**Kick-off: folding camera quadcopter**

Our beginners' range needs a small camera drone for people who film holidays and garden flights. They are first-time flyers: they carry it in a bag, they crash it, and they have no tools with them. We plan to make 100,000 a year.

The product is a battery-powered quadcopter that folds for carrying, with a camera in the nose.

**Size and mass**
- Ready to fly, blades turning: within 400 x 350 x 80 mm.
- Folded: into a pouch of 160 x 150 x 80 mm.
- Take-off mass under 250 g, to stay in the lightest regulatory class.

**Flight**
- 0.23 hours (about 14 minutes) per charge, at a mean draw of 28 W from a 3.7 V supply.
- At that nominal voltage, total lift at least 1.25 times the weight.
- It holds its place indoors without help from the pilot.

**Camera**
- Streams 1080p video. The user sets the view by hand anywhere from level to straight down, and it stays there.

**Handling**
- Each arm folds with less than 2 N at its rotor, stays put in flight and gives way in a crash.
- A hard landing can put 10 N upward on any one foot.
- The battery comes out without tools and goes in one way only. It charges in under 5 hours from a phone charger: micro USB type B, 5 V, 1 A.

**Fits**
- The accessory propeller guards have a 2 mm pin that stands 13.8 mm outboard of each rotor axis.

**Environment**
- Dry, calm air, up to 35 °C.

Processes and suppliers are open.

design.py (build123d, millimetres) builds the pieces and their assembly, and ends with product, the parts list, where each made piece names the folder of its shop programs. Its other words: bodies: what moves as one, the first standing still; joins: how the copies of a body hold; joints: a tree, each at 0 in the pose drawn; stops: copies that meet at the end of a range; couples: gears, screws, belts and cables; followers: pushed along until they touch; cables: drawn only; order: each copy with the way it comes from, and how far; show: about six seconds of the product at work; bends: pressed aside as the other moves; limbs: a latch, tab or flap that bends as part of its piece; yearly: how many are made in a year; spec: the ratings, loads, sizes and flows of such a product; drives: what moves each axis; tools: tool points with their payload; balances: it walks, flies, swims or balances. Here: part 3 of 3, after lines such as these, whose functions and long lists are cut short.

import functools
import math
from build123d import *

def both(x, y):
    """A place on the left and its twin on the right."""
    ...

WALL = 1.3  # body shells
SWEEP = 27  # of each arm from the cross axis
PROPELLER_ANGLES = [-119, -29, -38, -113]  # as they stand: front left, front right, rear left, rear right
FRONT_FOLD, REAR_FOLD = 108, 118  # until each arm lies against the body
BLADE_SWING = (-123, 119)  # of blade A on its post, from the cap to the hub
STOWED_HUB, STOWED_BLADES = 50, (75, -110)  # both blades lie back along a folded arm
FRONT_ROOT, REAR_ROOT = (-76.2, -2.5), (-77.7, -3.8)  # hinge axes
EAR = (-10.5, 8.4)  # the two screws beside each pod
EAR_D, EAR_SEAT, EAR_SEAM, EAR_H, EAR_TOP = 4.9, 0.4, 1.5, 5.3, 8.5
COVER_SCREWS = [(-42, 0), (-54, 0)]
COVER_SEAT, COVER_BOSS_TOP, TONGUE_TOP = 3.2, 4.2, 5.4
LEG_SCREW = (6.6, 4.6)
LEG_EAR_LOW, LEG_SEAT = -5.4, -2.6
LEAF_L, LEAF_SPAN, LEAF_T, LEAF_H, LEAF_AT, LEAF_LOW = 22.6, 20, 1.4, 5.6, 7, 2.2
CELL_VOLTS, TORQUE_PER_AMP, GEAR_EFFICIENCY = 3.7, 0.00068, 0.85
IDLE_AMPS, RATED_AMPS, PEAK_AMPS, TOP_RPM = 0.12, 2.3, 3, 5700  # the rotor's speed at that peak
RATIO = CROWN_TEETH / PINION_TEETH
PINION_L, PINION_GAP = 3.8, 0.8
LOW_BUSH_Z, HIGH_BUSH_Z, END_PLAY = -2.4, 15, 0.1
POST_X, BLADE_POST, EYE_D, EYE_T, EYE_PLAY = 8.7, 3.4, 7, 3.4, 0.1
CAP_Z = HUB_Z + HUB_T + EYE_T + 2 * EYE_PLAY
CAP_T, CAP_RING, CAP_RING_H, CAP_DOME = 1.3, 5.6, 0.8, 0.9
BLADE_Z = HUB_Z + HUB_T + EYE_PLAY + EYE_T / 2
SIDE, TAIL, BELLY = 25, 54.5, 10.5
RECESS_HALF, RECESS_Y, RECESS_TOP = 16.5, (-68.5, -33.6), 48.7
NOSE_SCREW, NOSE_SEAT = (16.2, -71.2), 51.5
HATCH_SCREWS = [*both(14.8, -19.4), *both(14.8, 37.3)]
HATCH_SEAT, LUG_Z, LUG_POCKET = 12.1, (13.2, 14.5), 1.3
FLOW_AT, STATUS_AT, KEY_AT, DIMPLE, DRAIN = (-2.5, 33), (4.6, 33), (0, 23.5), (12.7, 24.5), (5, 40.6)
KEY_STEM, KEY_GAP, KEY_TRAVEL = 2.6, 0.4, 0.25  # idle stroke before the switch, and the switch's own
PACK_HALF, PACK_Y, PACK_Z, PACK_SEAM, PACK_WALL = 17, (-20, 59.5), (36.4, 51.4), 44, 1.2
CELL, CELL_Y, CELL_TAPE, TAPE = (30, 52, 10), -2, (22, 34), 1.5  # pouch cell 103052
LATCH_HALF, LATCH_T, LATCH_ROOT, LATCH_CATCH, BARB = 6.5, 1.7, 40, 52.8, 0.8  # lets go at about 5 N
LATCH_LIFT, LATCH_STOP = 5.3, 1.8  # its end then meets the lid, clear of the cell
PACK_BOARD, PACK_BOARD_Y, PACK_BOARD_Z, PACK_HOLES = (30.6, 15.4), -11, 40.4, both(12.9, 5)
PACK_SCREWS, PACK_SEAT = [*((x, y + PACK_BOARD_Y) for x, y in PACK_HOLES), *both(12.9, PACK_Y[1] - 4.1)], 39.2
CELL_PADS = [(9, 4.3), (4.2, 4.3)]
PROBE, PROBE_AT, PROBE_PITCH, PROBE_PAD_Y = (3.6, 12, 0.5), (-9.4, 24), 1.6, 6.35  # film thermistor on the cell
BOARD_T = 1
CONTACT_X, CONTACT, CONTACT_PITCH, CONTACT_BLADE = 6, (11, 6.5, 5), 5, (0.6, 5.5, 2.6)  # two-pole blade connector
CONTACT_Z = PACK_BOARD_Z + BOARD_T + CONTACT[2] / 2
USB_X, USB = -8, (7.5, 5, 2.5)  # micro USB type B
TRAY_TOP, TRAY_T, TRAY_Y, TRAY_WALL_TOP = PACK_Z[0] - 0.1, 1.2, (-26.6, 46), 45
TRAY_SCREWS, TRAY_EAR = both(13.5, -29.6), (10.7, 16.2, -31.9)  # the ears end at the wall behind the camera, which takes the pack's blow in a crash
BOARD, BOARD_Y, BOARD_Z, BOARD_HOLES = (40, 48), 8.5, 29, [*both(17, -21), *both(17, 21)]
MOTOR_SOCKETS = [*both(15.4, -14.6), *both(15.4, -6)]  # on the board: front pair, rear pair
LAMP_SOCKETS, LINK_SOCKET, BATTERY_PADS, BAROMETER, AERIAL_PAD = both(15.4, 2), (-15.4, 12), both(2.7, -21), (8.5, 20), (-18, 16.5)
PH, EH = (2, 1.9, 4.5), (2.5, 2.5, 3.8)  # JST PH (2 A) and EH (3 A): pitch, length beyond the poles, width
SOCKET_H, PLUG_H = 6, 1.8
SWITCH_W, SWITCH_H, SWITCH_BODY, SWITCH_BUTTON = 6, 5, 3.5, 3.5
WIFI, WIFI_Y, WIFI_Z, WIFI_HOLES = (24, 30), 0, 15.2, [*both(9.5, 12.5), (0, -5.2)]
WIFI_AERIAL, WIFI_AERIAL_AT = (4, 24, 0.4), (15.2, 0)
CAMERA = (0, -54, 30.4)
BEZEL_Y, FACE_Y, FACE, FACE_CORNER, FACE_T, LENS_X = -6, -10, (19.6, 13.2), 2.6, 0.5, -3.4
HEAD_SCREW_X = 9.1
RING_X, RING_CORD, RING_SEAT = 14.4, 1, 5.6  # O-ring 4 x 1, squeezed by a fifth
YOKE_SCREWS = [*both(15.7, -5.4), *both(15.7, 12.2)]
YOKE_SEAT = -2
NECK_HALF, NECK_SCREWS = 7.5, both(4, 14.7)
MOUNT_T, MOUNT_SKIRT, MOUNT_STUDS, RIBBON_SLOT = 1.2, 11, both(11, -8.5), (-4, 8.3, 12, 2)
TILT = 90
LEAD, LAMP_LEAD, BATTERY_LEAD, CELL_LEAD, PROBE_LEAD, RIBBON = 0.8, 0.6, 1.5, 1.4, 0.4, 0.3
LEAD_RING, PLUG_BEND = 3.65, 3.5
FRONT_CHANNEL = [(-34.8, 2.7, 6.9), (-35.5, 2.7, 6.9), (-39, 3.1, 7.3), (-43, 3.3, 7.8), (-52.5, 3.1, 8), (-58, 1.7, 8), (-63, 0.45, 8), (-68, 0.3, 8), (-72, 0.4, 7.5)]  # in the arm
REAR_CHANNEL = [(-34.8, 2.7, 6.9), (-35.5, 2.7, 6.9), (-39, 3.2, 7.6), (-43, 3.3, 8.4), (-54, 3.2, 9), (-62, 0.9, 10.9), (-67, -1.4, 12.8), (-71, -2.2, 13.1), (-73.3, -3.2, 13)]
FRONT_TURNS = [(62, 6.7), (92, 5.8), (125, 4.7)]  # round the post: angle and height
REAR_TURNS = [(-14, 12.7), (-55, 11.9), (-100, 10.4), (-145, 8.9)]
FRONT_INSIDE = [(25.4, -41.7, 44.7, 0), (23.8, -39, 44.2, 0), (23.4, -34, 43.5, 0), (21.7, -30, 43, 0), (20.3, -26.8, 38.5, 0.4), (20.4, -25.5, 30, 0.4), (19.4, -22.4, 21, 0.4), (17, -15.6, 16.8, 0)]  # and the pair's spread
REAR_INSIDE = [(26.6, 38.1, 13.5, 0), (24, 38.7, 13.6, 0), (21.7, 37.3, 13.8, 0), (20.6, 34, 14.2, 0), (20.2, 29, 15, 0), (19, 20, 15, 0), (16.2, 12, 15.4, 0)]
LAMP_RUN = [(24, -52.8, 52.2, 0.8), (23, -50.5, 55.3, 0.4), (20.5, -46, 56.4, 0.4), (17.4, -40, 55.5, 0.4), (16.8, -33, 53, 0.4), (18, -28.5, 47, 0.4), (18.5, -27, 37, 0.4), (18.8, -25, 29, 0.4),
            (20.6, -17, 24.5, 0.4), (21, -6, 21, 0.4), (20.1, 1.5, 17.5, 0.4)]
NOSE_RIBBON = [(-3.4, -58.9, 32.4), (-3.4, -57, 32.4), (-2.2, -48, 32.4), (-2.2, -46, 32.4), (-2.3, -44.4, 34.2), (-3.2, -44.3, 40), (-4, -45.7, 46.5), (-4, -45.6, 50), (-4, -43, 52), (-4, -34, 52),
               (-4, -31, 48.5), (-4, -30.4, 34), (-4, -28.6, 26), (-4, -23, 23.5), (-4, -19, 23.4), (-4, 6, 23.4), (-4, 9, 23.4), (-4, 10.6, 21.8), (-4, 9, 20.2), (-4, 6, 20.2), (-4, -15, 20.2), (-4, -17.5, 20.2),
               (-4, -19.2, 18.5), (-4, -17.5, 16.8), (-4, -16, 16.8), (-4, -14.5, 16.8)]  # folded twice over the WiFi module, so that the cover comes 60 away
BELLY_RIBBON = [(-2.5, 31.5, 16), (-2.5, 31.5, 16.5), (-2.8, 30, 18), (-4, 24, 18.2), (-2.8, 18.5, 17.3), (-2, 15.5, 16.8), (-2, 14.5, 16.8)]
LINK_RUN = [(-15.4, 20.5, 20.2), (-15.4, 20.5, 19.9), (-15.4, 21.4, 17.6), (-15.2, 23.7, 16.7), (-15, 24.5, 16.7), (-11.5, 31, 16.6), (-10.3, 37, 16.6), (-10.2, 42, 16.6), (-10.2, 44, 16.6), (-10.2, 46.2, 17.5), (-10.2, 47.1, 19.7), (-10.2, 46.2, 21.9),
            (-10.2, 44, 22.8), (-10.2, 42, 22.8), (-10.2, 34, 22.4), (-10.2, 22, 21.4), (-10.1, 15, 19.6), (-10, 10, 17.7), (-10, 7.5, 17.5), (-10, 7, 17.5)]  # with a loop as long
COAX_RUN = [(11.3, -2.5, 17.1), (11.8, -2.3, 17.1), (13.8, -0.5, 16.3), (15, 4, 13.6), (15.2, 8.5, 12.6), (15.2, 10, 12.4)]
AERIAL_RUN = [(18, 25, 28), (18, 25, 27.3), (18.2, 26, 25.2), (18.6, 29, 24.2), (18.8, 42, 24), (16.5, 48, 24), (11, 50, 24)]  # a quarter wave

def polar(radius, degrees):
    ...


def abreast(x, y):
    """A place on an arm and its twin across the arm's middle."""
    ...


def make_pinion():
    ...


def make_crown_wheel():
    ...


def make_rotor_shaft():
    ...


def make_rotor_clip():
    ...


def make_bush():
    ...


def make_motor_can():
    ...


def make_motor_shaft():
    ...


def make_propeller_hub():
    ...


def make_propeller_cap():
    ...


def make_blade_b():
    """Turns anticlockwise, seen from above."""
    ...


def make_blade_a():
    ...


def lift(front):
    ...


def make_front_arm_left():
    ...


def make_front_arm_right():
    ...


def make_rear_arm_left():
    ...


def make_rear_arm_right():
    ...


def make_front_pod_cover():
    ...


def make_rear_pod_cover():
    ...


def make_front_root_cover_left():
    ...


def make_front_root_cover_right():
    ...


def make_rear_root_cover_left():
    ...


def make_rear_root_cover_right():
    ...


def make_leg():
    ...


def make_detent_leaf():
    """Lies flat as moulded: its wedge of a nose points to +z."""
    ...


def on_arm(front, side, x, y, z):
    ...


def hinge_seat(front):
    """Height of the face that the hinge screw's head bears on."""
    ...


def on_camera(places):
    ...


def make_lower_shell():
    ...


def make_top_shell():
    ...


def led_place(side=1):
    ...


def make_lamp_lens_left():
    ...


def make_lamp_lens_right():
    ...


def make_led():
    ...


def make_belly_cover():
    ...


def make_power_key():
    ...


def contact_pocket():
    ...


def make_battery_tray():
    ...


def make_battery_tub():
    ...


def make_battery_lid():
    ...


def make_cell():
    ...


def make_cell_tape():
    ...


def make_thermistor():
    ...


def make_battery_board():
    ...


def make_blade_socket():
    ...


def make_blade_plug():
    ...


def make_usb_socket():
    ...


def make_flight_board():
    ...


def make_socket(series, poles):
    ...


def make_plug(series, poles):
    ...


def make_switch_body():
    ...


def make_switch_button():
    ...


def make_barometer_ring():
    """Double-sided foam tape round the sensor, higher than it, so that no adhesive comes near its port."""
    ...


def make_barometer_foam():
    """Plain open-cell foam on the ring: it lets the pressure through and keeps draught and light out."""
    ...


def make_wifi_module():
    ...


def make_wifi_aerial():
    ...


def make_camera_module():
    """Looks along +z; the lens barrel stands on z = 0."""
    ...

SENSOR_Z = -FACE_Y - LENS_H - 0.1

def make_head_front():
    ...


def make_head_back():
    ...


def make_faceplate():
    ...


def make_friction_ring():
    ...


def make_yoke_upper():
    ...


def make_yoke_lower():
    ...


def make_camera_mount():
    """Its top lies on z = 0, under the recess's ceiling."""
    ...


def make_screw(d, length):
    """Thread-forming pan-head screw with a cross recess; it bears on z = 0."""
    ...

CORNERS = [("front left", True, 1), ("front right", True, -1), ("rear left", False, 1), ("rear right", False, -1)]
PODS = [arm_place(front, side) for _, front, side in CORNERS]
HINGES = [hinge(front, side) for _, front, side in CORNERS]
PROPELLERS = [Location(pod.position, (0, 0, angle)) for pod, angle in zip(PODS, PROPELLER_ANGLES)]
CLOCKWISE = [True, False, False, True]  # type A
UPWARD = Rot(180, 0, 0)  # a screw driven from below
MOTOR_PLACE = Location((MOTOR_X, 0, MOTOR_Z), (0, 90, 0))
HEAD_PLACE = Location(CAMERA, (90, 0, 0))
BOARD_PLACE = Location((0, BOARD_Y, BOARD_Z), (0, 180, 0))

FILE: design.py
BOARD_FACE = BOARD_PLACE * Pos(0, 0, BOARD_T)
SWITCH_PLACE = BOARD_FACE * Pos(-KEY_AT[0], KEY_AT[1] - BOARD_Y)
BLADE_PLACES = [[hub * Rot(0, 0, turn) * Pos(POST_X, 0, BLADE_Z) for turn in (0, 180)] for hub in PROPELLERS]
CELL_Z = PACK_Z[0] + PACK_WALL + TAPE
PACK_BOARD_TOP = PACK_BOARD_Z + BOARD_T

if __name__ == "__main__":
    bush, shaft, wheel, pinion, can, spindle = make_bush(), make_rotor_shaft(), make_crown_wheel(), make_pinion(), make_motor_can(), make_motor_shaft()
    hub, cap, blade_a, blade_b = make_propeller_hub(), make_propeller_cap(), make_blade_a(), make_blade_b()
    front_cover, rear_cover, leg, leaf, clip = make_front_pod_cover(), make_rear_pod_cover(), make_leg(), make_detent_leaf(), make_rotor_clip()
    motor_socket, motor_plug, lamp_socket, lamp_plug = make_socket(EH, 2), make_plug(EH, 2), make_socket(PH, 2), make_plug(PH, 2)
    led, ring, module = make_led(), make_friction_ring(), make_camera_module()
    screw_4, screw_5, screw_6, screw_7 = make_screw(1.4, 4), make_screw(1.4, 5), make_screw(1.4, 6), make_screw(1.7, 7)
    assembly = Compound(children=[
        Location() * make_lower_shell(),  # Lower shell-1
        Location() * make_top_shell(),  # Top shell-1
        Location() * make_belly_cover(),  # Belly cover-1
        Location() * make_battery_tray(),  # Battery tray-1
        Location() * make_power_key(),  # Power key-1
        Location() * make_lamp_lens_left(),  # Lamp lens left-1
        Location() * make_lamp_lens_right(),  # Lamp lens right-1
        *[led_place(side) * led for side in (1, -1)],  # Lamp
        PODS[0] * make_front_arm_left(),  # Front arm left-1
        PODS[1] * make_front_arm_right(),  # Front arm right-1
        PODS[2] * make_rear_arm_left(),  # Rear arm left-1
        PODS[3] * make_rear_arm_right(),  # Rear arm right-1
        PODS[0] * make_front_root_cover_left(),  # Front root cover left-1
        PODS[1] * make_front_root_cover_right(),  # Front root cover right-1
        PODS[2] * make_rear_root_cover_left(),  # Rear root cover left-1
        PODS[3] * make_rear_root_cover_right(),  # Rear root cover right-1
        *[pod * front_cover for pod in PODS[:2]],  # Front pod cover
        *[pod * rear_cover for pod in PODS[2:]],  # Rear pod cover
        *[pod * leg for pod in PODS[:2]],  # Leg
        *[Location(Plane((x - side * LEAF_AT, y, z + LEAF_LOW + LEAF_H / 2), (0, side, 0), (side, 0, 0))) * leaf for (x, y, z), (_, _, side) in zip(HINGES, CORNERS)],  # Detent leaf
        *[pod * Pos(0, 0, z) * bush for z in (HIGH_BUSH_Z, LOW_BUSH_Z) for pod in PODS],  # Bush
        *[place * shaft for place in PROPELLERS],  # Rotor shaft
        *[pod * wheel for pod in PODS],  # Crown wheel
        *[pod * MOTOR_PLACE * can for pod in PODS],  # Motor can
        *[pod * MOTOR_PLACE * spindle for pod in PODS],  # Motor shaft
        *[pod * MOTOR_PLACE * Pos(0, 0, PINION_GAP) * pinion for pod in PODS],  # Pinion
        *[place * hub for place in PROPELLERS],  # Propeller hub
        *[place * Location((0, 0, CAP_Z), (0, 0, 90)) * clip for place in PROPELLERS],  # Rotor clip
        *[place * cap for place in PROPELLERS],  # Propeller cap
        *[place * blade_a for pair, a in zip(BLADE_PLACES, CLOCKWISE) if a for place in pair],  # Blade A
        *[place * blade_b for pair, a in zip(BLADE_PLACES, CLOCKWISE) if not a for place in pair],  # Blade B
        Location((0, CAMERA[1], RECESS_TOP)) * make_camera_mount(),  # Camera mount-1
        Location(CAMERA) * make_yoke_upper(),  # Yoke upper-1
        Location(CAMERA) * make_yoke_lower(),  # Yoke lower-1
        HEAD_PLACE * make_head_front(),  # Camera head front-1
        HEAD_PLACE * make_head_back(),  # Camera head back-1
        HEAD_PLACE * Pos(0, 0, -FACE_Y - FACE_T) * make_faceplate(),  # Faceplate-1
        HEAD_PLACE * Pos(LENS_X, 0, SENSOR_Z) * module,  # Nose camera-1
        *[Location(CAMERA) * Location((x, 0, 0), (0, 90, 0)) * ring for x, _ in both(RING_X, 0)],  # Friction ring
        Location((*FLOW_AT, BELLY + 2.5), (180, 0, 0)) * module,  # Belly camera-1
        Location((0, WIFI_Y, WIFI_Z)) * make_wifi_module(),  # WiFi module-1
        Location((*WIFI_AERIAL_AT, BELLY + 1.2)) * make_wifi_aerial(),  # WiFi aerial-1
        BOARD_PLACE * make_flight_board(),  # Flight board-1
        BOARD_FACE * Pos(*BAROMETER) * make_barometer_ring(),  # Barometer ring-1
        BOARD_FACE * Pos(*BAROMETER, TAPE) * make_barometer_foam(),  # Barometer foam-1
        SWITCH_PLACE * make_switch_body(),  # Switch body-1
        SWITCH_PLACE * make_switch_button(),  # Switch button-1
        *[BOARD_FACE * Pos(-x, y) * motor_socket for x, y in MOTOR_SOCKETS],  # Motor socket
        *[BOARD_FACE * Pos(-x, y) * motor_plug for x, y in MOTOR_SOCKETS],  # Motor plug
        *[BOARD_FACE * Pos(-x, y) * lamp_socket for x, y in LAMP_SOCKETS],  # Lamp socket
        *[BOARD_FACE * Pos(-x, y) * lamp_plug for x, y in LAMP_SOCKETS],  # Lamp plug
        BOARD_FACE * Pos(-LINK_SOCKET[0], LINK_SOCKET[1]) * make_socket(PH, 4),  # Link socket-1
        BOARD_FACE * Pos(-LINK_SOCKET[0], LINK_SOCKET[1]) * make_plug(PH, 4),  # Link plug-1
        Location((CONTACT_X, contact_pocket().bounding_box().max.Y, CONTACT_Z)) * make_blade_plug(),  # Battery plug-1
        Location() * make_battery_tub(),  # Battery tub-1
        Location() * make_battery_lid(),  # Battery lid-1
        Location((0, CELL_Y, CELL_Z)) * make_cell(),  # Cell-1
        Location((0, CELL_Y + CELL_TAPE[1] / 2 + 3, CELL_Z - TAPE)) * make_cell_tape(),  # Cell tape-1
        Location((*PROBE_AT, CELL_Z + CELL[2])) * make_thermistor(),  # Thermistor-1
        Location((0, PACK_BOARD_Y, PACK_BOARD_Z)) * make_battery_board(),  # Battery board-1
        Location((CONTACT_X, PACK_Y[0] + PACK_WALL + 0.1, CONTACT_Z)) * make_blade_socket(),  # Battery socket-1
        Location((USB_X, PACK_Y[0] + 0.6, PACK_BOARD_TOP)) * make_usb_socket(),  # Charging socket-1
        *[pod * Pos(*at, EAR_SEAT) * UPWARD * screw_5 for pod in PODS for at in abreast(*EAR)],  # Pod screw
        *[pod * Pos(*at, COVER_SEAT + lift(front)) * UPWARD * screw_6 for pod, (_, front, _) in zip(PODS, CORNERS) for at in COVER_SCREWS],  # Arm screw
        *[pod * Pos(*at, LEG_SEAT) * UPWARD * screw_5 for pod in PODS[:2] for at in abreast(*LEG_SCREW)],  # Leg screw
        *[place * Pos(*at, CAP_Z + CAP_T - 0.3) * screw_5 for place in PROPELLERS for at in both(POST_X, 0)],  # Blade screw
        *[Pos(x, y, hinge_seat(front)) * UPWARD * screw_7 for (x, y, _), (_, front, _) in zip(HINGES, CORNERS)],  # Hinge screw
        *[Pos(*at, NOSE_SEAT) * UPWARD * screw_4 for at in both(*NOSE_SCREW)],  # Nose screw
        *[Pos(*at, HATCH_SEAT) * UPWARD * screw_7 for at in HATCH_SCREWS],  # Belly screw
        *[Pos(*at, TRAY_TOP) * screw_6 for at in TRAY_SCREWS],  # Tray screw
        *[Pos(*at, PACK_SEAT) * UPWARD * screw_6 for at in PACK_SCREWS],  # Case screw
        *[BOARD_FACE * Pos(*at) * screw_5 for at in BOARD_HOLES],  # Board screw
        *[Pos(x, y + WIFI_Y, WIFI_Z + BOARD_T) * screw_4 for x, y in WIFI_HOLES],  # WiFi screw
        *[HEAD_PLACE * Pos(*at, -2) * UPWARD * screw_6 for at in both(HEAD_SCREW_X, 0)],  # Head screw
        *[Location(CAMERA) * Pos(*at, YOKE_SEAT) * UPWARD * screw_6 for at in YOKE_SCREWS],  # Yoke screw
        *[Pos(*at, RECESS_TOP + WALL) * screw_6 for at in on_camera(NECK_SCREWS)],  # Neck screw
        *[Pos(*at, RECESS_TOP + WALL) * screw_5 for at in on_camera(MOUNT_STUDS)],  # Mount screw
    ])


# ---------------------------------------------------------------- Product

WHITE, BLACK = "#eeeef0 plastic", "#1a1a1c plastic"
UP, DOWN = [0, 0, 1], [0, 0, -1]
MOTOR = "coreless motor 8.5 x 23, 3.7 V, 52000 rpm, 0.26 ohm, with leads and a brass pinion of 9 teeth, module 0.3"
SWITCH = "tactile switch 6 x 6 x 5, surface mount, 2.6 N"


def made(material, finish, **more):
    return {"material": material, "finish": finish, **more}


def copies(name, *numbers):
    return [f"{name}-{n}" for n in numbers]


def put(names, way=None, travel=12):
    return {"put": [names] if isinstance(names, str) else names, **({"from": list(way), "travel": travel} if way else {})}


def way_of(place, *direction):
    return list((place * Pos(*direction)).position - place.position)


pieces = {
    **{name: made("ABS", WHITE) for name in (
        "Lower shell", "Top shell", "Belly cover", "Battery tray", "Power key", "Front arm left", "Front arm right", "Rear arm left", "Rear arm right", "Front root cover left",
        "Front root cover right", "Rear root cover left", "Rear root cover right", "Front pod cover", "Rear pod cover", "Leg", "Battery tub", "Battery lid")},
    **{name: made("ABS", BLACK) for name in ("Camera mount", "Yoke upper", "Yoke lower", "Camera head front", "Camera head back")},
    **{name: made("PA6", BLACK) for name in ("Propeller hub", "Propeller cap")},
    **{name: made("PA6", "#2b2b2d plastic") for name in ("Blade A", "Blade B")},
    **{name: made("PC", "clear") for name in ("Lamp lens left", "Lamp lens right")},
    "Faceplate": made("PC", "#2a201d plastic"),
    "Detent leaf": made("acetal (POM)", "white plastic", flexible=True),
    "Crown wheel": made("acetal (POM)", "white plastic"),
    "Rotor shaft": made("stainless steel 304", "steel"),
    "Flight board": made("FR4", "green"),
    "Battery board": made("FR4", "green"),
    "Barometer ring": made("foam", "black foam"),
    "Barometer foam": made("foam", "black foam"),
    "Cell tape": made("foam", "black foam"),
}
for name, piece in pieces.items():
    piece["folder"] = name.lower().replace(" ", "_")
pieces.update({
    "Motor can": {"bought": MOTOR, "material": "steel, nickel plated", "finish": "nickel", "grams": 6.6},
    "Motor shaft": {"bought": MOTOR, "material": "stainless steel", "finish": "steel", "grams": 0.2},
    "Pinion": {"bought": MOTOR, "material": "brass", "finish": "brass", "grams": 0.18},
    "Bush": {"bought": "sintered bronze bush 2 x 4 x 3", "material": "sintered bronze", "finish": "bronze", "grams": 0.19},
    "Rotor clip": {"bought": "DIN6799 1.5", "finish": "blackened steel"},
    "Thermistor": {"bought": "NTC film thermistor 10 kohm, self-adhesive, with leads", "material": "polyimide", "finish": "#b0701e plastic", "grams": 0.1},
    "Friction ring": {"bought": "ORING 4x1", "material": "rubber NBR", "finish": "black rubber"},
    "Lamp": {"bought": "LED 3 mm, white, 20 mA, with leads", "material": "epoxy", "finish": "white plastic", "grams": 0.15},
    "Nose camera": {"bought": "CMOS camera module 1080p, 7 x 7, on a ribbon lead", "material": "plastic", "finish": "#30344a plastic", "grams": 0.6},
    "Belly camera": {"bought": "CMOS optical-flow camera module, 7 x 7, on a ribbon lead", "material": "plastic", "finish": "#30344a plastic", "grams": 0.5},
    "WiFi module": {"bought": "WiFi video module 2.4 GHz, two camera inputs, 3.7 V 1.2 W", "material": "FR4", "finish": "blue", "grams": 4.5},
    "WiFi aerial": {"bought": "self-adhesive film aerial 2.4 GHz with coaxial lead", "material": "polyimide", "finish": "black plastic", "grams": 0.4},
    "Switch body": {"bought": SWITCH, "material": "pa6", "finish": "black plastic", "grams": 0.25},
    "Switch button": {"bought": SWITCH, "material": "pom", "finish": "grey plastic", "grams": 0.03},
    "Motor socket": {"bought": "JST EH board socket, 2 poles, 3 A", "material": "PA6", "finish": "white plastic", "grams": 0.2},
    "Motor plug": {"bought": "JST EH plug, 2 poles, 3 A, crimped", "material": "PA6", "finish": "white plastic", "grams": 0.2},
    "Lamp socket": {"bought": "JST PH board socket, 2 poles", "material": "PA6", "finish": "white plastic", "grams": 0.15},
    "Lamp plug": {"bought": "JST PH plug, 2 poles, crimped", "material": "PA6", "finish": "white plastic", "grams": 0.15},
    "Link socket": {"bought": "JST PH board socket, 4 poles", "material": "PA6", "finish": "white plastic", "grams": 0.25},
    "Link plug": {"bought": "JST PH plug, 4 poles, crimped", "material": "PA6", "finish": "white plastic", "grams": 0.25},

    "Battery plug": {"bought": "blade battery connector plug, 2 poles, 5 mm pitch, 15 A", "material": "PA6, brass blades", "finish": "black plastic", "grams": 0.8},
    "Battery socket": {"bought": "blade battery connector socket, 2 poles, 5 mm pitch, 15 A", "material": "PA6, brass contacts", "finish": "black plastic", "grams": 0.9},
    "Charging socket": {"bought": "micro USB type B socket, surface mount", "material": "stainless steel", "finish": "steel", "grams": 0.3},
    "Cell": {"bought": "lithium polymer pouch cell 103052, 3.7 V, 1800 mAh, 25 C, leads", "material": "foil pouch, lithium polymer", "finish": "silver foil", "grams": 36},
    **{f"{name} screw": {"bought": f"TAPPING {size}", "finish": finish} for size, finish, names in (
        ("1.4x4", "zinc steel", ("WiFi", "Nose")), ("1.4x5", "zinc steel", ("Pod", "Leg", "Board", "Mount")), ("1.4x5", "blackened steel", ("Blade",)),
        ("1.4x6", "zinc steel", ("Arm", "Neck", "Tray", "Case")), ("1.4x6", "blackened steel", ("Head", "Yoke")), ("1.7x7", "blackened steel", ("Hinge", "Belly"))) for name in names},
})

SOCKETS, PLUGS = ([*copies(f"Motor {half}", 1, 2, 3, 4), *copies(f"Lamp {half}", 1, 2), f"Link {half}-1"] for half in ("socket", "plug"))

bodies = {
    "frame": ["Lower shell-1"],
    "camera": ["Camera head front-1", "Camera head back-1", "Faceplate-1", "Nose camera-1", *copies("Head screw", 1, 2), *copies("Friction ring", 1, 2)],
    "battery": ["Battery tub-1", "Battery lid-1", "Cell-1", "Cell tape-1", "Thermistor-1", "Battery board-1", "Battery socket-1", "Charging socket-1", *copies("Case screw", 1, 2, 3, 4)],
    "key": ["Power key-1"],
    "button": ["Switch button-1"],
}
joins = [
    ["Faceplate-1", "Camera head front-1", "glue"], ["Nose camera-1", "Camera head front-1", "glue"], ["Belly camera-1", "Belly cover-1", "glue"], ["WiFi aerial-1", "Belly cover-1", "glue"],
    ["Lamp lens left-1", "Lower shell-1", "glue"], ["Lamp lens right-1", "Lower shell-1", "glue"], ["Lamp-1", "Lamp lens left-1", "glue"], ["Lamp-2", "Lamp lens right-1", "glue"],
    ["Barometer ring-1", "Flight board-1", "glue"], ["Barometer foam-1", "Barometer ring-1", "glue"],
    ["Switch body-1", "Flight board-1", "solder"], *([socket, "Flight board-1", "solder"] for socket in SOCKETS),
    *([plug, socket, "press"] for plug, socket in zip(PLUGS, SOCKETS)),
    ["Battery plug-1", "Battery tray-1", "glue"], ["Cell tape-1", "Battery tub-1", "glue"], ["Cell-1", "Cell tape-1", "glue"], ["Thermistor-1", "Cell-1", "glue"],
    ["Battery socket-1", "Battery board-1", "solder"], ["Charging socket-1", "Battery board-1", "solder"],
]
joints = [
    {"name": "camera tilt", "type": "hinge", "on": "frame", "moves": "camera", "at": CAMERA, "axis": [1, 0, 0], "range": [0, TILT], "holds_by": ["Friction ring-1", "Yoke lower-1"]},
    {"name": "battery", "type": "slide", "on": "frame", "moves": "battery", "at": [0, TAIL, PACK_SEAM], "axis": [0, 1, 0], "range": [0, 80], "comes_out": True, "after": {"latch": LATCH_LIFT},
     "holds_by": ["Battery tub-1", "Top shell-1"]},  # the latch's barb catches 0.7 behind the window's sill
    {"name": "power key", "type": "slide", "on": "frame", "moves": "key", "at": [*KEY_AT, BELLY], "axis": UP, "range": [0, KEY_GAP + KEY_TRAVEL]},
    {"name": "switch", "type": "slide", "on": "frame", "moves": "button", "at": [*KEY_AT, BOARD_Z - BOARD_T - SWITCH_H], "axis": UP, "range": [0, KEY_TRAVEL]},
]
stops = [{"joint": "camera tilt", "at": 0, "between": ["Camera head back-1", "Yoke lower-1"]}, {"joint": "camera tilt", "at": TILT, "between": ["Camera head back-1", "Yoke upper-1"]},
         {"joint": "latch", "at": LATCH_LIFT, "between": ["latch", "Battery lid-1"]}]
couples, drives, bends, arm_groups, propeller_steps, stowed_rotors, stowed_blades = [], [], [], [], [], {}, {}
for k, (corner, front, side) in enumerate(CORNERS):
    n, pod, pair = k + 1, PODS[k], (2 * k + 1, 2 * k + 2)
    end, hand = corner.split()
    beam, root_cover, cover = f"{end.title()} arm {hand}-1", f"{end.title()} root cover {hand}-1", f"{end.title()} pod cover-{k % 2 + 1}"
    blade_names = copies("Blade A" if CLOCKWISE[k] else "Blade B", *((1, 2) if front else (3, 4)))
    outward = way_of(pod, 1, 0, 0)
    fold, turn = (FRONT_FOLD, side) if front else (REAR_FOLD, -side)
    stowed_rotors[f"{corner} rotor"] = (90 + side * 90 - turn * (SWEEP + STOWED_HUB) - PROPELLER_ANGLES[k] + 180) % 360 - 180
    stowed_blades.update({f"{corner} blade {b}": turn * angle for b, angle in enumerate(STOWED_BLADES, 1)})
    bodies[f"{corner} arm"] = [beam, root_cover, cover, f"Motor can-{n}", *copies("Bush", n, n + 4), *copies("Pod screw", *pair), *copies("Arm screw", *pair),
                               *([f"Leg-{n}", *copies("Leg screw", *pair)] if front else [])]
    bodies[f"{corner} rotor"] = [f"Rotor shaft-{n}", f"Crown wheel-{n}", f"Propeller hub-{n}", f"Rotor clip-{n}", f"Propeller cap-{n}", *copies("Blade screw", *pair)]
    bodies[f"{corner} motor"] = [f"Motor shaft-{n}", f"Pinion-{n}"]
    joins += [[f"Bush-{n}", beam, "press"], [f"Bush-{n + 4}", cover, "press"], [f"Crown wheel-{n}", f"Rotor shaft-{n}", "press"], [f"Propeller hub-{n}", f"Rotor shaft-{n}", "press"],
              [f"Motor can-{n}", beam, "glue"]]  # the cover clamps the motor; a dab of silicone, which peels off, keeps it from creeping round
    joints += [
        {"name": f"{corner} fold", "type": "hinge", "on": "frame", "moves": f"{corner} arm", "at": HINGES[k], "axis": [0, 0, turn], "range": [0, fold],
         "holds_by": [f"Detent leaf-{n}", beam], "lifted": True},
        {"name": f"{corner} rotor", "type": "hinge", "on": f"{corner} arm", "moves": f"{corner} rotor", "at": list(pod.position), "axis": UP},
        {"name": f"{corner} motor", "type": "hinge", "on": f"{corner} arm", "moves": f"{corner} motor", "at": list((pod * MOTOR_PLACE).position), "axis": outward}]
    for b, (blade, place) in enumerate(zip(blade_names, BLADE_PLACES[k]), 1):
        bodies[f"{corner} blade {b}"] = [blade]
        joints.append({"name": f"{corner} blade {b}", "type": "hinge", "on": f"{corner} rotor", "moves": f"{corner} blade {b}", "at": list(place.position), "axis": UP,
                       "range": sorted(turn * angle for angle in BLADE_SWING), "holds_by": "load"})  # spin holds it out
        stops += [{"joint": f"{corner} blade {b}", "at": turn * angle, "between": [blade, f"Propeller {half}-{n}"]} for angle, half in zip(BLADE_SWING, ("cap", "hub"))]
    stops += [{"joint": f"{corner} fold", "at": 0, "between": [beam, "Lower shell-1"]},
              {"joint": f"{corner} fold", "at": fold, "between": [f"Leg-{n}", "Top shell-1"] if front else [beam, "Lower shell-1"]}]
    couples.append({"follows": f"{corner} motor", "drive": f"{corner} rotor", "ratio": RATIO, "between": [f"Pinion-{n}", f"Crown wheel-{n}"]})
    per_amp = TORQUE_PER_AMP * RATIO * GEAR_EFFICIENCY
    drives.append({"joint": f"{corner} rotor", "by": [f"Motor can-{n}", f"Motor shaft-{n}"], "rated": round(per_amp * (RATED_AMPS - IDLE_AMPS), 4), "peak": round(per_amp * (PEAK_AMPS - IDLE_AMPS), 4), "speed": TOP_RPM * 6})
    bends.append([f"Detent leaf-{n}", beam])
    arm_groups += [
        {"group": f"{corner} shaft", "steps": [put(f"Rotor shaft-{n}"), put(f"Crown wheel-{n}", DOWN, 20)]},
        {"group": f"{corner} cover", "steps": [put(cover), put(f"Bush-{n + 4}", UP)]},
        {"group": f"{corner} arm", "steps": [
            put(beam), put(f"Bush-{n}", DOWN, 22), put(f"@{corner} shaft", DOWN, 35), put([f"Motor can-{n}", f"Motor shaft-{n}", f"Pinion-{n}"], DOWN, 15), put(f"@{corner} cover", DOWN), put(copies("Pod screw", *pair), DOWN),
            put(root_cover, DOWN, 15), put(copies("Arm screw", *pair), DOWN), *([put(f"Leg-{n}", DOWN), put(copies("Leg screw", *pair), DOWN, 45)] if front else [])]}]
    propeller_steps += [put(f"Propeller hub-{n}", UP), put(f"Rotor clip-{n}", way_of(PROPELLERS[k], 0, -1, 0), 6), put(blade_names, UP), put(f"Propeller cap-{n}", UP), put(copies("Blade screw", *pair), UP)]

for joint in joints:  # the blades are laid back first, and the rear arm folds before the front one
    if joint["name"].endswith("fold"):
        end, hand, _ = joint["name"].split()
        joint["after"] = {name: angle for name, angle in {**stowed_rotors, **stowed_blades}.items() if name.startswith((f"rear {hand}", f"{end} {hand}"))}
        joint["after"].update({f"rear {hand} fold": REAR_FOLD} if end == "front" else {})

FORWARD, BACKWARD = [0, -1, 0], [0, 1, 0]
order = [
    *arm_groups,
    {"group": "head", "steps": [put("Camera head front-1"), put("Nose camera-1", BACKWARD), put("Faceplate-1", FORWARD), put("Camera head back-1", BACKWARD), put(copies("Head screw", 1, 2), BACKWARD, 15),
                                put("Friction ring-1", [1, 0, 0], 6), put("Friction ring-2", [-1, 0, 0], 6)]},
    {"group": "camera", "steps": [put("Yoke upper-1"), put("@head", DOWN), put("Yoke lower-1", DOWN), put(copies("Yoke screw", 1, 2, 3, 4), DOWN, 15)]},
    {"group": "left lamp", "steps": [put("Lamp lens left-1"), put("Lamp-1", BACKWARD, 7)]},
    {"group": "right lamp", "steps": [put("Lamp lens right-1"), put("Lamp-2", BACKWARD, 7)]},
    {"group": "flight board", "steps": [put("Flight board-1"), put(SOCKETS, DOWN), put(["Switch body-1", "Switch button-1"], DOWN), put("Barometer ring-1", DOWN), put("Barometer foam-1", DOWN)]},
    {"group": "tray", "steps": [put("Battery tray-1"), put("Battery plug-1", UP), put("@flight board", DOWN, 20), put(copies("Board screw", 1, 2, 3, 4), DOWN, 20)]},
    {"group": "belly", "steps": [put("Belly cover-1"), put(["Belly camera-1", "Power key-1", "WiFi aerial-1"], UP), put("WiFi module-1", UP), put(copies("WiFi screw", 1, 2, 3), UP)]},
    {"group": "battery board", "steps": [put("Battery board-1"), put(["Battery socket-1", "Charging socket-1"], UP)]},
    {"group": "battery", "steps": [put("Battery tub-1"), put("Cell tape-1", UP), put("Cell-1", UP), put("@battery board", UP), put("Thermistor-1", UP), put("Battery lid-1", UP),
                                   put(copies("Case screw", 1, 2, 3, 4), DOWN)]},
    put("Lower shell-1"),
    put("Camera mount-1", DOWN, 50), put(copies("Mount screw", 1, 2), UP), put("@camera", DOWN, 50), put(copies("Neck screw", 1, 2), UP),
    put("@left lamp", FORWARD, 20), put("@right lamp", FORWARD, 20),
    put("@tray", UP, 45), put(copies("Tray screw", 1, 2), UP, 30),
    *(put(f"@{corner} arm", UP, 60) for corner, _, _ in CORNERS[::-1]),
    put(copies("Detent leaf", 1, 2, 3, 4), UP, 45),
    put("Top shell-1", UP, 45), put([*copies("Hinge screw", 1, 2, 3, 4), *copies("Nose screw", 1, 2)], DOWN, 55),
    put(PLUGS, DOWN, 30), put("@belly", DOWN, 25), put(copies("Belly screw", 1, 2, 3, 4), DOWN, 20),  # the cover is wired lying beside the body, and its loops fold in
    *propeller_steps,
    put("@battery", BACKWARD, 80),
]


def cable(d, finish, route):
    """A lead through these (body, place) points; it heads smoothly from each to the next."""
    places = [Vector(at) for _, at in route]
    chords = [b - a for a, b in zip(places, places[1:])]
    headings = [chords[0], *(a / a.length ** 2 + b / b.length ** 2 for a, b in zip(chords, chords[1:])), chords[-1]]
    return {"d": d, "finish": finish, "through": [[body, [round(v, 2) for v in at], [round(v, 3) for v in heading.normalized()]] for (body, _), at, heading in zip(route, places, headings)]}


def on(body, places, side=1):
    return [(body, (side * x, y, z)) for x, y, z in places]


def into_plug(at, series, pole, way, skew=0):
    """The end of a lead that comes along the belly, heading this way along y and inward by skew, and rises into one pole of a plug."""
    x, y, end = at[0], at[1] + BOARD_Y + pole * way * series[0] / 2, BOARD_Z - BOARD_T - SOCKET_H - PLUG_H
    radius = PLUG_BEND + pole * LEAD / 2
    bend = [(radius + 0.6, -radius), *((radius - along, up) for along, up in (polar(radius, a) for a in (-90, -60, -30, 0))), (0, 0.5)]
    return [(x + aside, y - way * ahead, end - 0.5 + up) for back, up in bend for ahead, aside in [polar(back, skew)]]


def motor_lead(corner, front, side, pin):
    """Along the arm, down round the hinge post so that folding unwinds it, and to the board. Pin -1 lies toward the nose and is plus in all four plugs."""
    root, way = (FRONT_ROOT, 1) if front else (REAR_ROOT, -1)
    pole = pin * way  # the inner or the outer one of the pair
    rise = -pole * (LEAD / 2 + 0.03)
    channel, turns, inside = (FRONT_CHANNEL, FRONT_TURNS, FRONT_INSIDE) if front else (REAR_CHANNEL, REAR_TURNS, REAR_INSIDE)
    wound = [(root[0] + x, root[1] + y, z) for (x, y), z in ((polar(LEAD_RING, angle), z) for angle, z in turns)]
    left = lambda places: [on_arm(front, 1, x, y, z + rise) for x, y, z in places]
    body = [(x + pole * spread, y, z + rise * (not spread)) for x, y, z, spread in inside]
    return on(f"{corner} arm", left(channel), side) + on("frame", left(wound) + body + into_plug(MOTOR_SOCKETS[0 if front else 2], EH, pole, way), side)


def lamp_lead(side, pole):
    x, y, z = led_place().position
    start = [(x + pole * 1.27, y + back, z) for back in (2, 2.4)]
    return on("frame", start + [(x + pole * spread, y, z) for x, y, z, spread in LAMP_RUN] + into_plug(LAMP_SOCKETS[0], PH, pole, 1, 40), side)


def battery_lead(pole):
    """From a tag of the blade plug, round the tray's end and down into the board."""
    x0, x1, y0, y1 = CONTACT_X + pole * CONTACT_PITCH / 2, pole * BATTERY_PADS[0][0], contact_pocket().bounding_box().min.Y - 0.9, BATTERY_PADS[0][1] + BOARD_Y
    radius = (CONTACT_Z - BOARD_Z) / 3
    loop = [(y0 - out, CONTACT_Z - radius + up) for up, out in (polar(radius, a) for a in range(0, 181, 30))]
    drop = [(y1 - radius + along, BOARD_Z + up) for along, up in (polar(radius, a) for a in range(90, -1, -30))]
    way = [(y0 + 0.4, CONTACT_Z), *loop, (y0 + 0.3, loop[-1][1]), (y1 - radius - 0.3, drop[0][1]), *drop, (y1, BOARD_Z - 0.4)]
    shares = (0, 0, 0, 0, 0, 0.03, 0.1, 0.24, 0.26, 0.82, 0.84, 0.96, 1, 1, 1)  # of its step to the side
    return on("frame", [(x0 + (x1 - x0) * share, y, z) for share, (y, z) in zip(shares, way)])


def cell_lead(pad):
    x, radius = pad[0], CELL_Y - PACK_BOARD_Y - pad[1]
    arc = [(x, CELL_Y - along, PACK_BOARD_TOP + up) for along, up in (polar(radius, a) for a in (90, 45, 0))]
    return on("battery", [(x, CELL_Y + 0.3, PACK_BOARD_TOP + radius), *arc, (x, CELL_Y - radius, PACK_BOARD_TOP - 0.3)])


def probe_lead(pole):
    """Along the cell's top, over its edge and down into the board."""
    x, y, z, radius = PROBE_AT[0] + pole * PROBE_PITCH / 2, PACK_BOARD_Y + PROBE_PAD_Y, CELL_Z + CELL[2] + PROBE[2] / 2, 2.5
    arc = [(x, y + radius - along, z - radius + up) for along, up in (polar(radius, a) for a in (90, 45, 0))]
    return on("battery", [(x, PROBE_AT[1] - PROBE[1] / 2 + 0.3, z), (x, y + radius + 0.5, z), *arc, (x, y, z - radius - 0.5), (x, y, PACK_BOARD_TOP - 0.3)])


# Rails. Cell: 3.7 V, 1800 mAh, 25 C; through the protection and the blade connector on two thin-wall leads of 0.5 mm2 to the flight board; 7 A in hover, 12.5 A at most.
#   Switched cell voltage, from Q5 behind the power key: 0.5 A for the WiFi module and the regulator. Logic: 3.0 V from U5, 50 mA.
#   Charging: 5 V by micro USB, outside the craft; U2 on the battery's board gives 4.2 V, 0.5 A, and stops when the thermistor on the cell passes 43 C.
# Motors: each on its own low-side switch (Q1 to Q4, rated over 10 A) with a 3 A flyback diode, on two leads of 0.14 mm2 and a 3 A plug at J2 to J5. They have no brake and no encoder.
#   The controller reads each motor's current at a 10 milliohm shunt (R16 to R19), holds it to 3 A, and cuts a motor that takes that much at a low duty for 0.2 s: it is blocked.
#   A rotor lifts 54 g at 4600 rpm and 2 A; its motor then loses 1 W and stays near 70 C. With the drops in cell, switches and leads, the four lift 330 g from 3.9 V up and 310 g at 3.7 V.
#   Red or white is plus. The motors with red and blue leads turn their rotors clockwise, those with white and black ones anticlockwise.
# Nose lamps: Q7, 20 mA each, on two leads to J6 and J7. Gyro, accelerometer, barometer and radio sit on the flight board; the radio has a wire aerial, whose end is free.
# Both cameras: ribbons to the WiFi module, which has a coaxial lead to its aerial and a four-way lead to J8 (supply and serial link).
# Stop: the power key makes the controller drop its own supply, and the gates' pull-downs then cut all four motors.
cables = [
    *(cable(LEAD, f"{colour} plastic", motor_lead(corner, front, side, pin)) for (corner, front, side), a in zip(CORNERS, CLOCKWISE)
      for pin, colour in zip((-1, 1), ("red", "blue") if a else ("white", "black"))),
    *(cable(LAMP_LEAD, f"{colour} plastic", lamp_lead(side, pole)) for side in (1, -1) for pole, colour in ((-1, "red"), (1, "black"))),
    *(cable(BATTERY_LEAD, f"{colour} plastic", battery_lead(pole)) for pole, colour in ((1, "red"), (-1, "black"))),
    *(cable(CELL_LEAD, f"{colour} plastic", cell_lead(pad)) for pad, colour in zip(CELL_PADS, ("red", "black"))),
    *(cable(PROBE_LEAD, "black plastic", probe_lead(pole)) for pole in (1, -1)),
    cable(RIBBON, "#b0701e plastic", on("camera", NOSE_RIBBON[:4]) + on("frame", NOSE_RIBBON[4:])),
    cable(RIBBON, "#b0701e plastic", on("frame", BELLY_RIBBON)),
    cable(LEAD, "grey plastic", on("frame", LINK_RUN)),
    cable(LEAD, "black plastic", on("frame", COAX_RUN)),
    cable(LAMP_LEAD, "white plastic", on("frame", AERIAL_RUN)),
]

spin = {f"{corner} rotor": stowed_rotors[f"{corner} rotor"] + 360 * (-2 if a else 2) for (corner, _, _), a in zip(CORNERS, CLOCKWISE)}
folded = lambda end, angle: {f"{end} {hand} fold": angle for hand in ("left", "right")}

product = {
    "name": "Folding camera quadcopter",
    "yearly": 100000,
    "pieces": pieces,
    "bodies": bodies,
    "joins": joins,
    "joints": joints,
    "stops": stops,
    "couples": couples,
    "followers": [{"joint": "switch", "between": ["Switch button-1", "Power key-1"], "toward": -1}],
    "limbs": [{"name": "latch", "of": "Battery tub-1", "box": [[-LATCH_HALF - 0.5, LATCH_ROOT, PACK_Z[0] - 1], [LATCH_HALF + 0.5, PACK_Y[1] + 1, PACK_SEAM - 1]],
               "at": [0, LATCH_ROOT, PACK_Z[0] + LATCH_T / 2], "axis": [1, 0, 0], "range": [0, LATCH_LIFT]}],
    "bends": bends,
    "drives": drives,
    "tools": [{"on": "Nose camera-1", "at": [LENS_X, CAMERA[1] + FACE_Y, CAMERA[2]], "payload_kg": 0}],
    "balances": True,
    "cables": cables,
    "order": order,
    "show": [{"light": True, "move": {"camera tilt": 60}, "seconds": 0.8}, {"move": spin, "seconds": 2.4, "steady": True}, {"move": {**stowed_blades, "camera tilt": 0}, "seconds": 0.8},
             {"move": folded("rear", REAR_FOLD), "seconds": 1}, {"move": folded("front", FRONT_FOLD), "seconds": 1}],
    "spec": {"grams": 215, "volts": CELL_VOLTS, "watts": 28, "run_hours": 0.23},
}
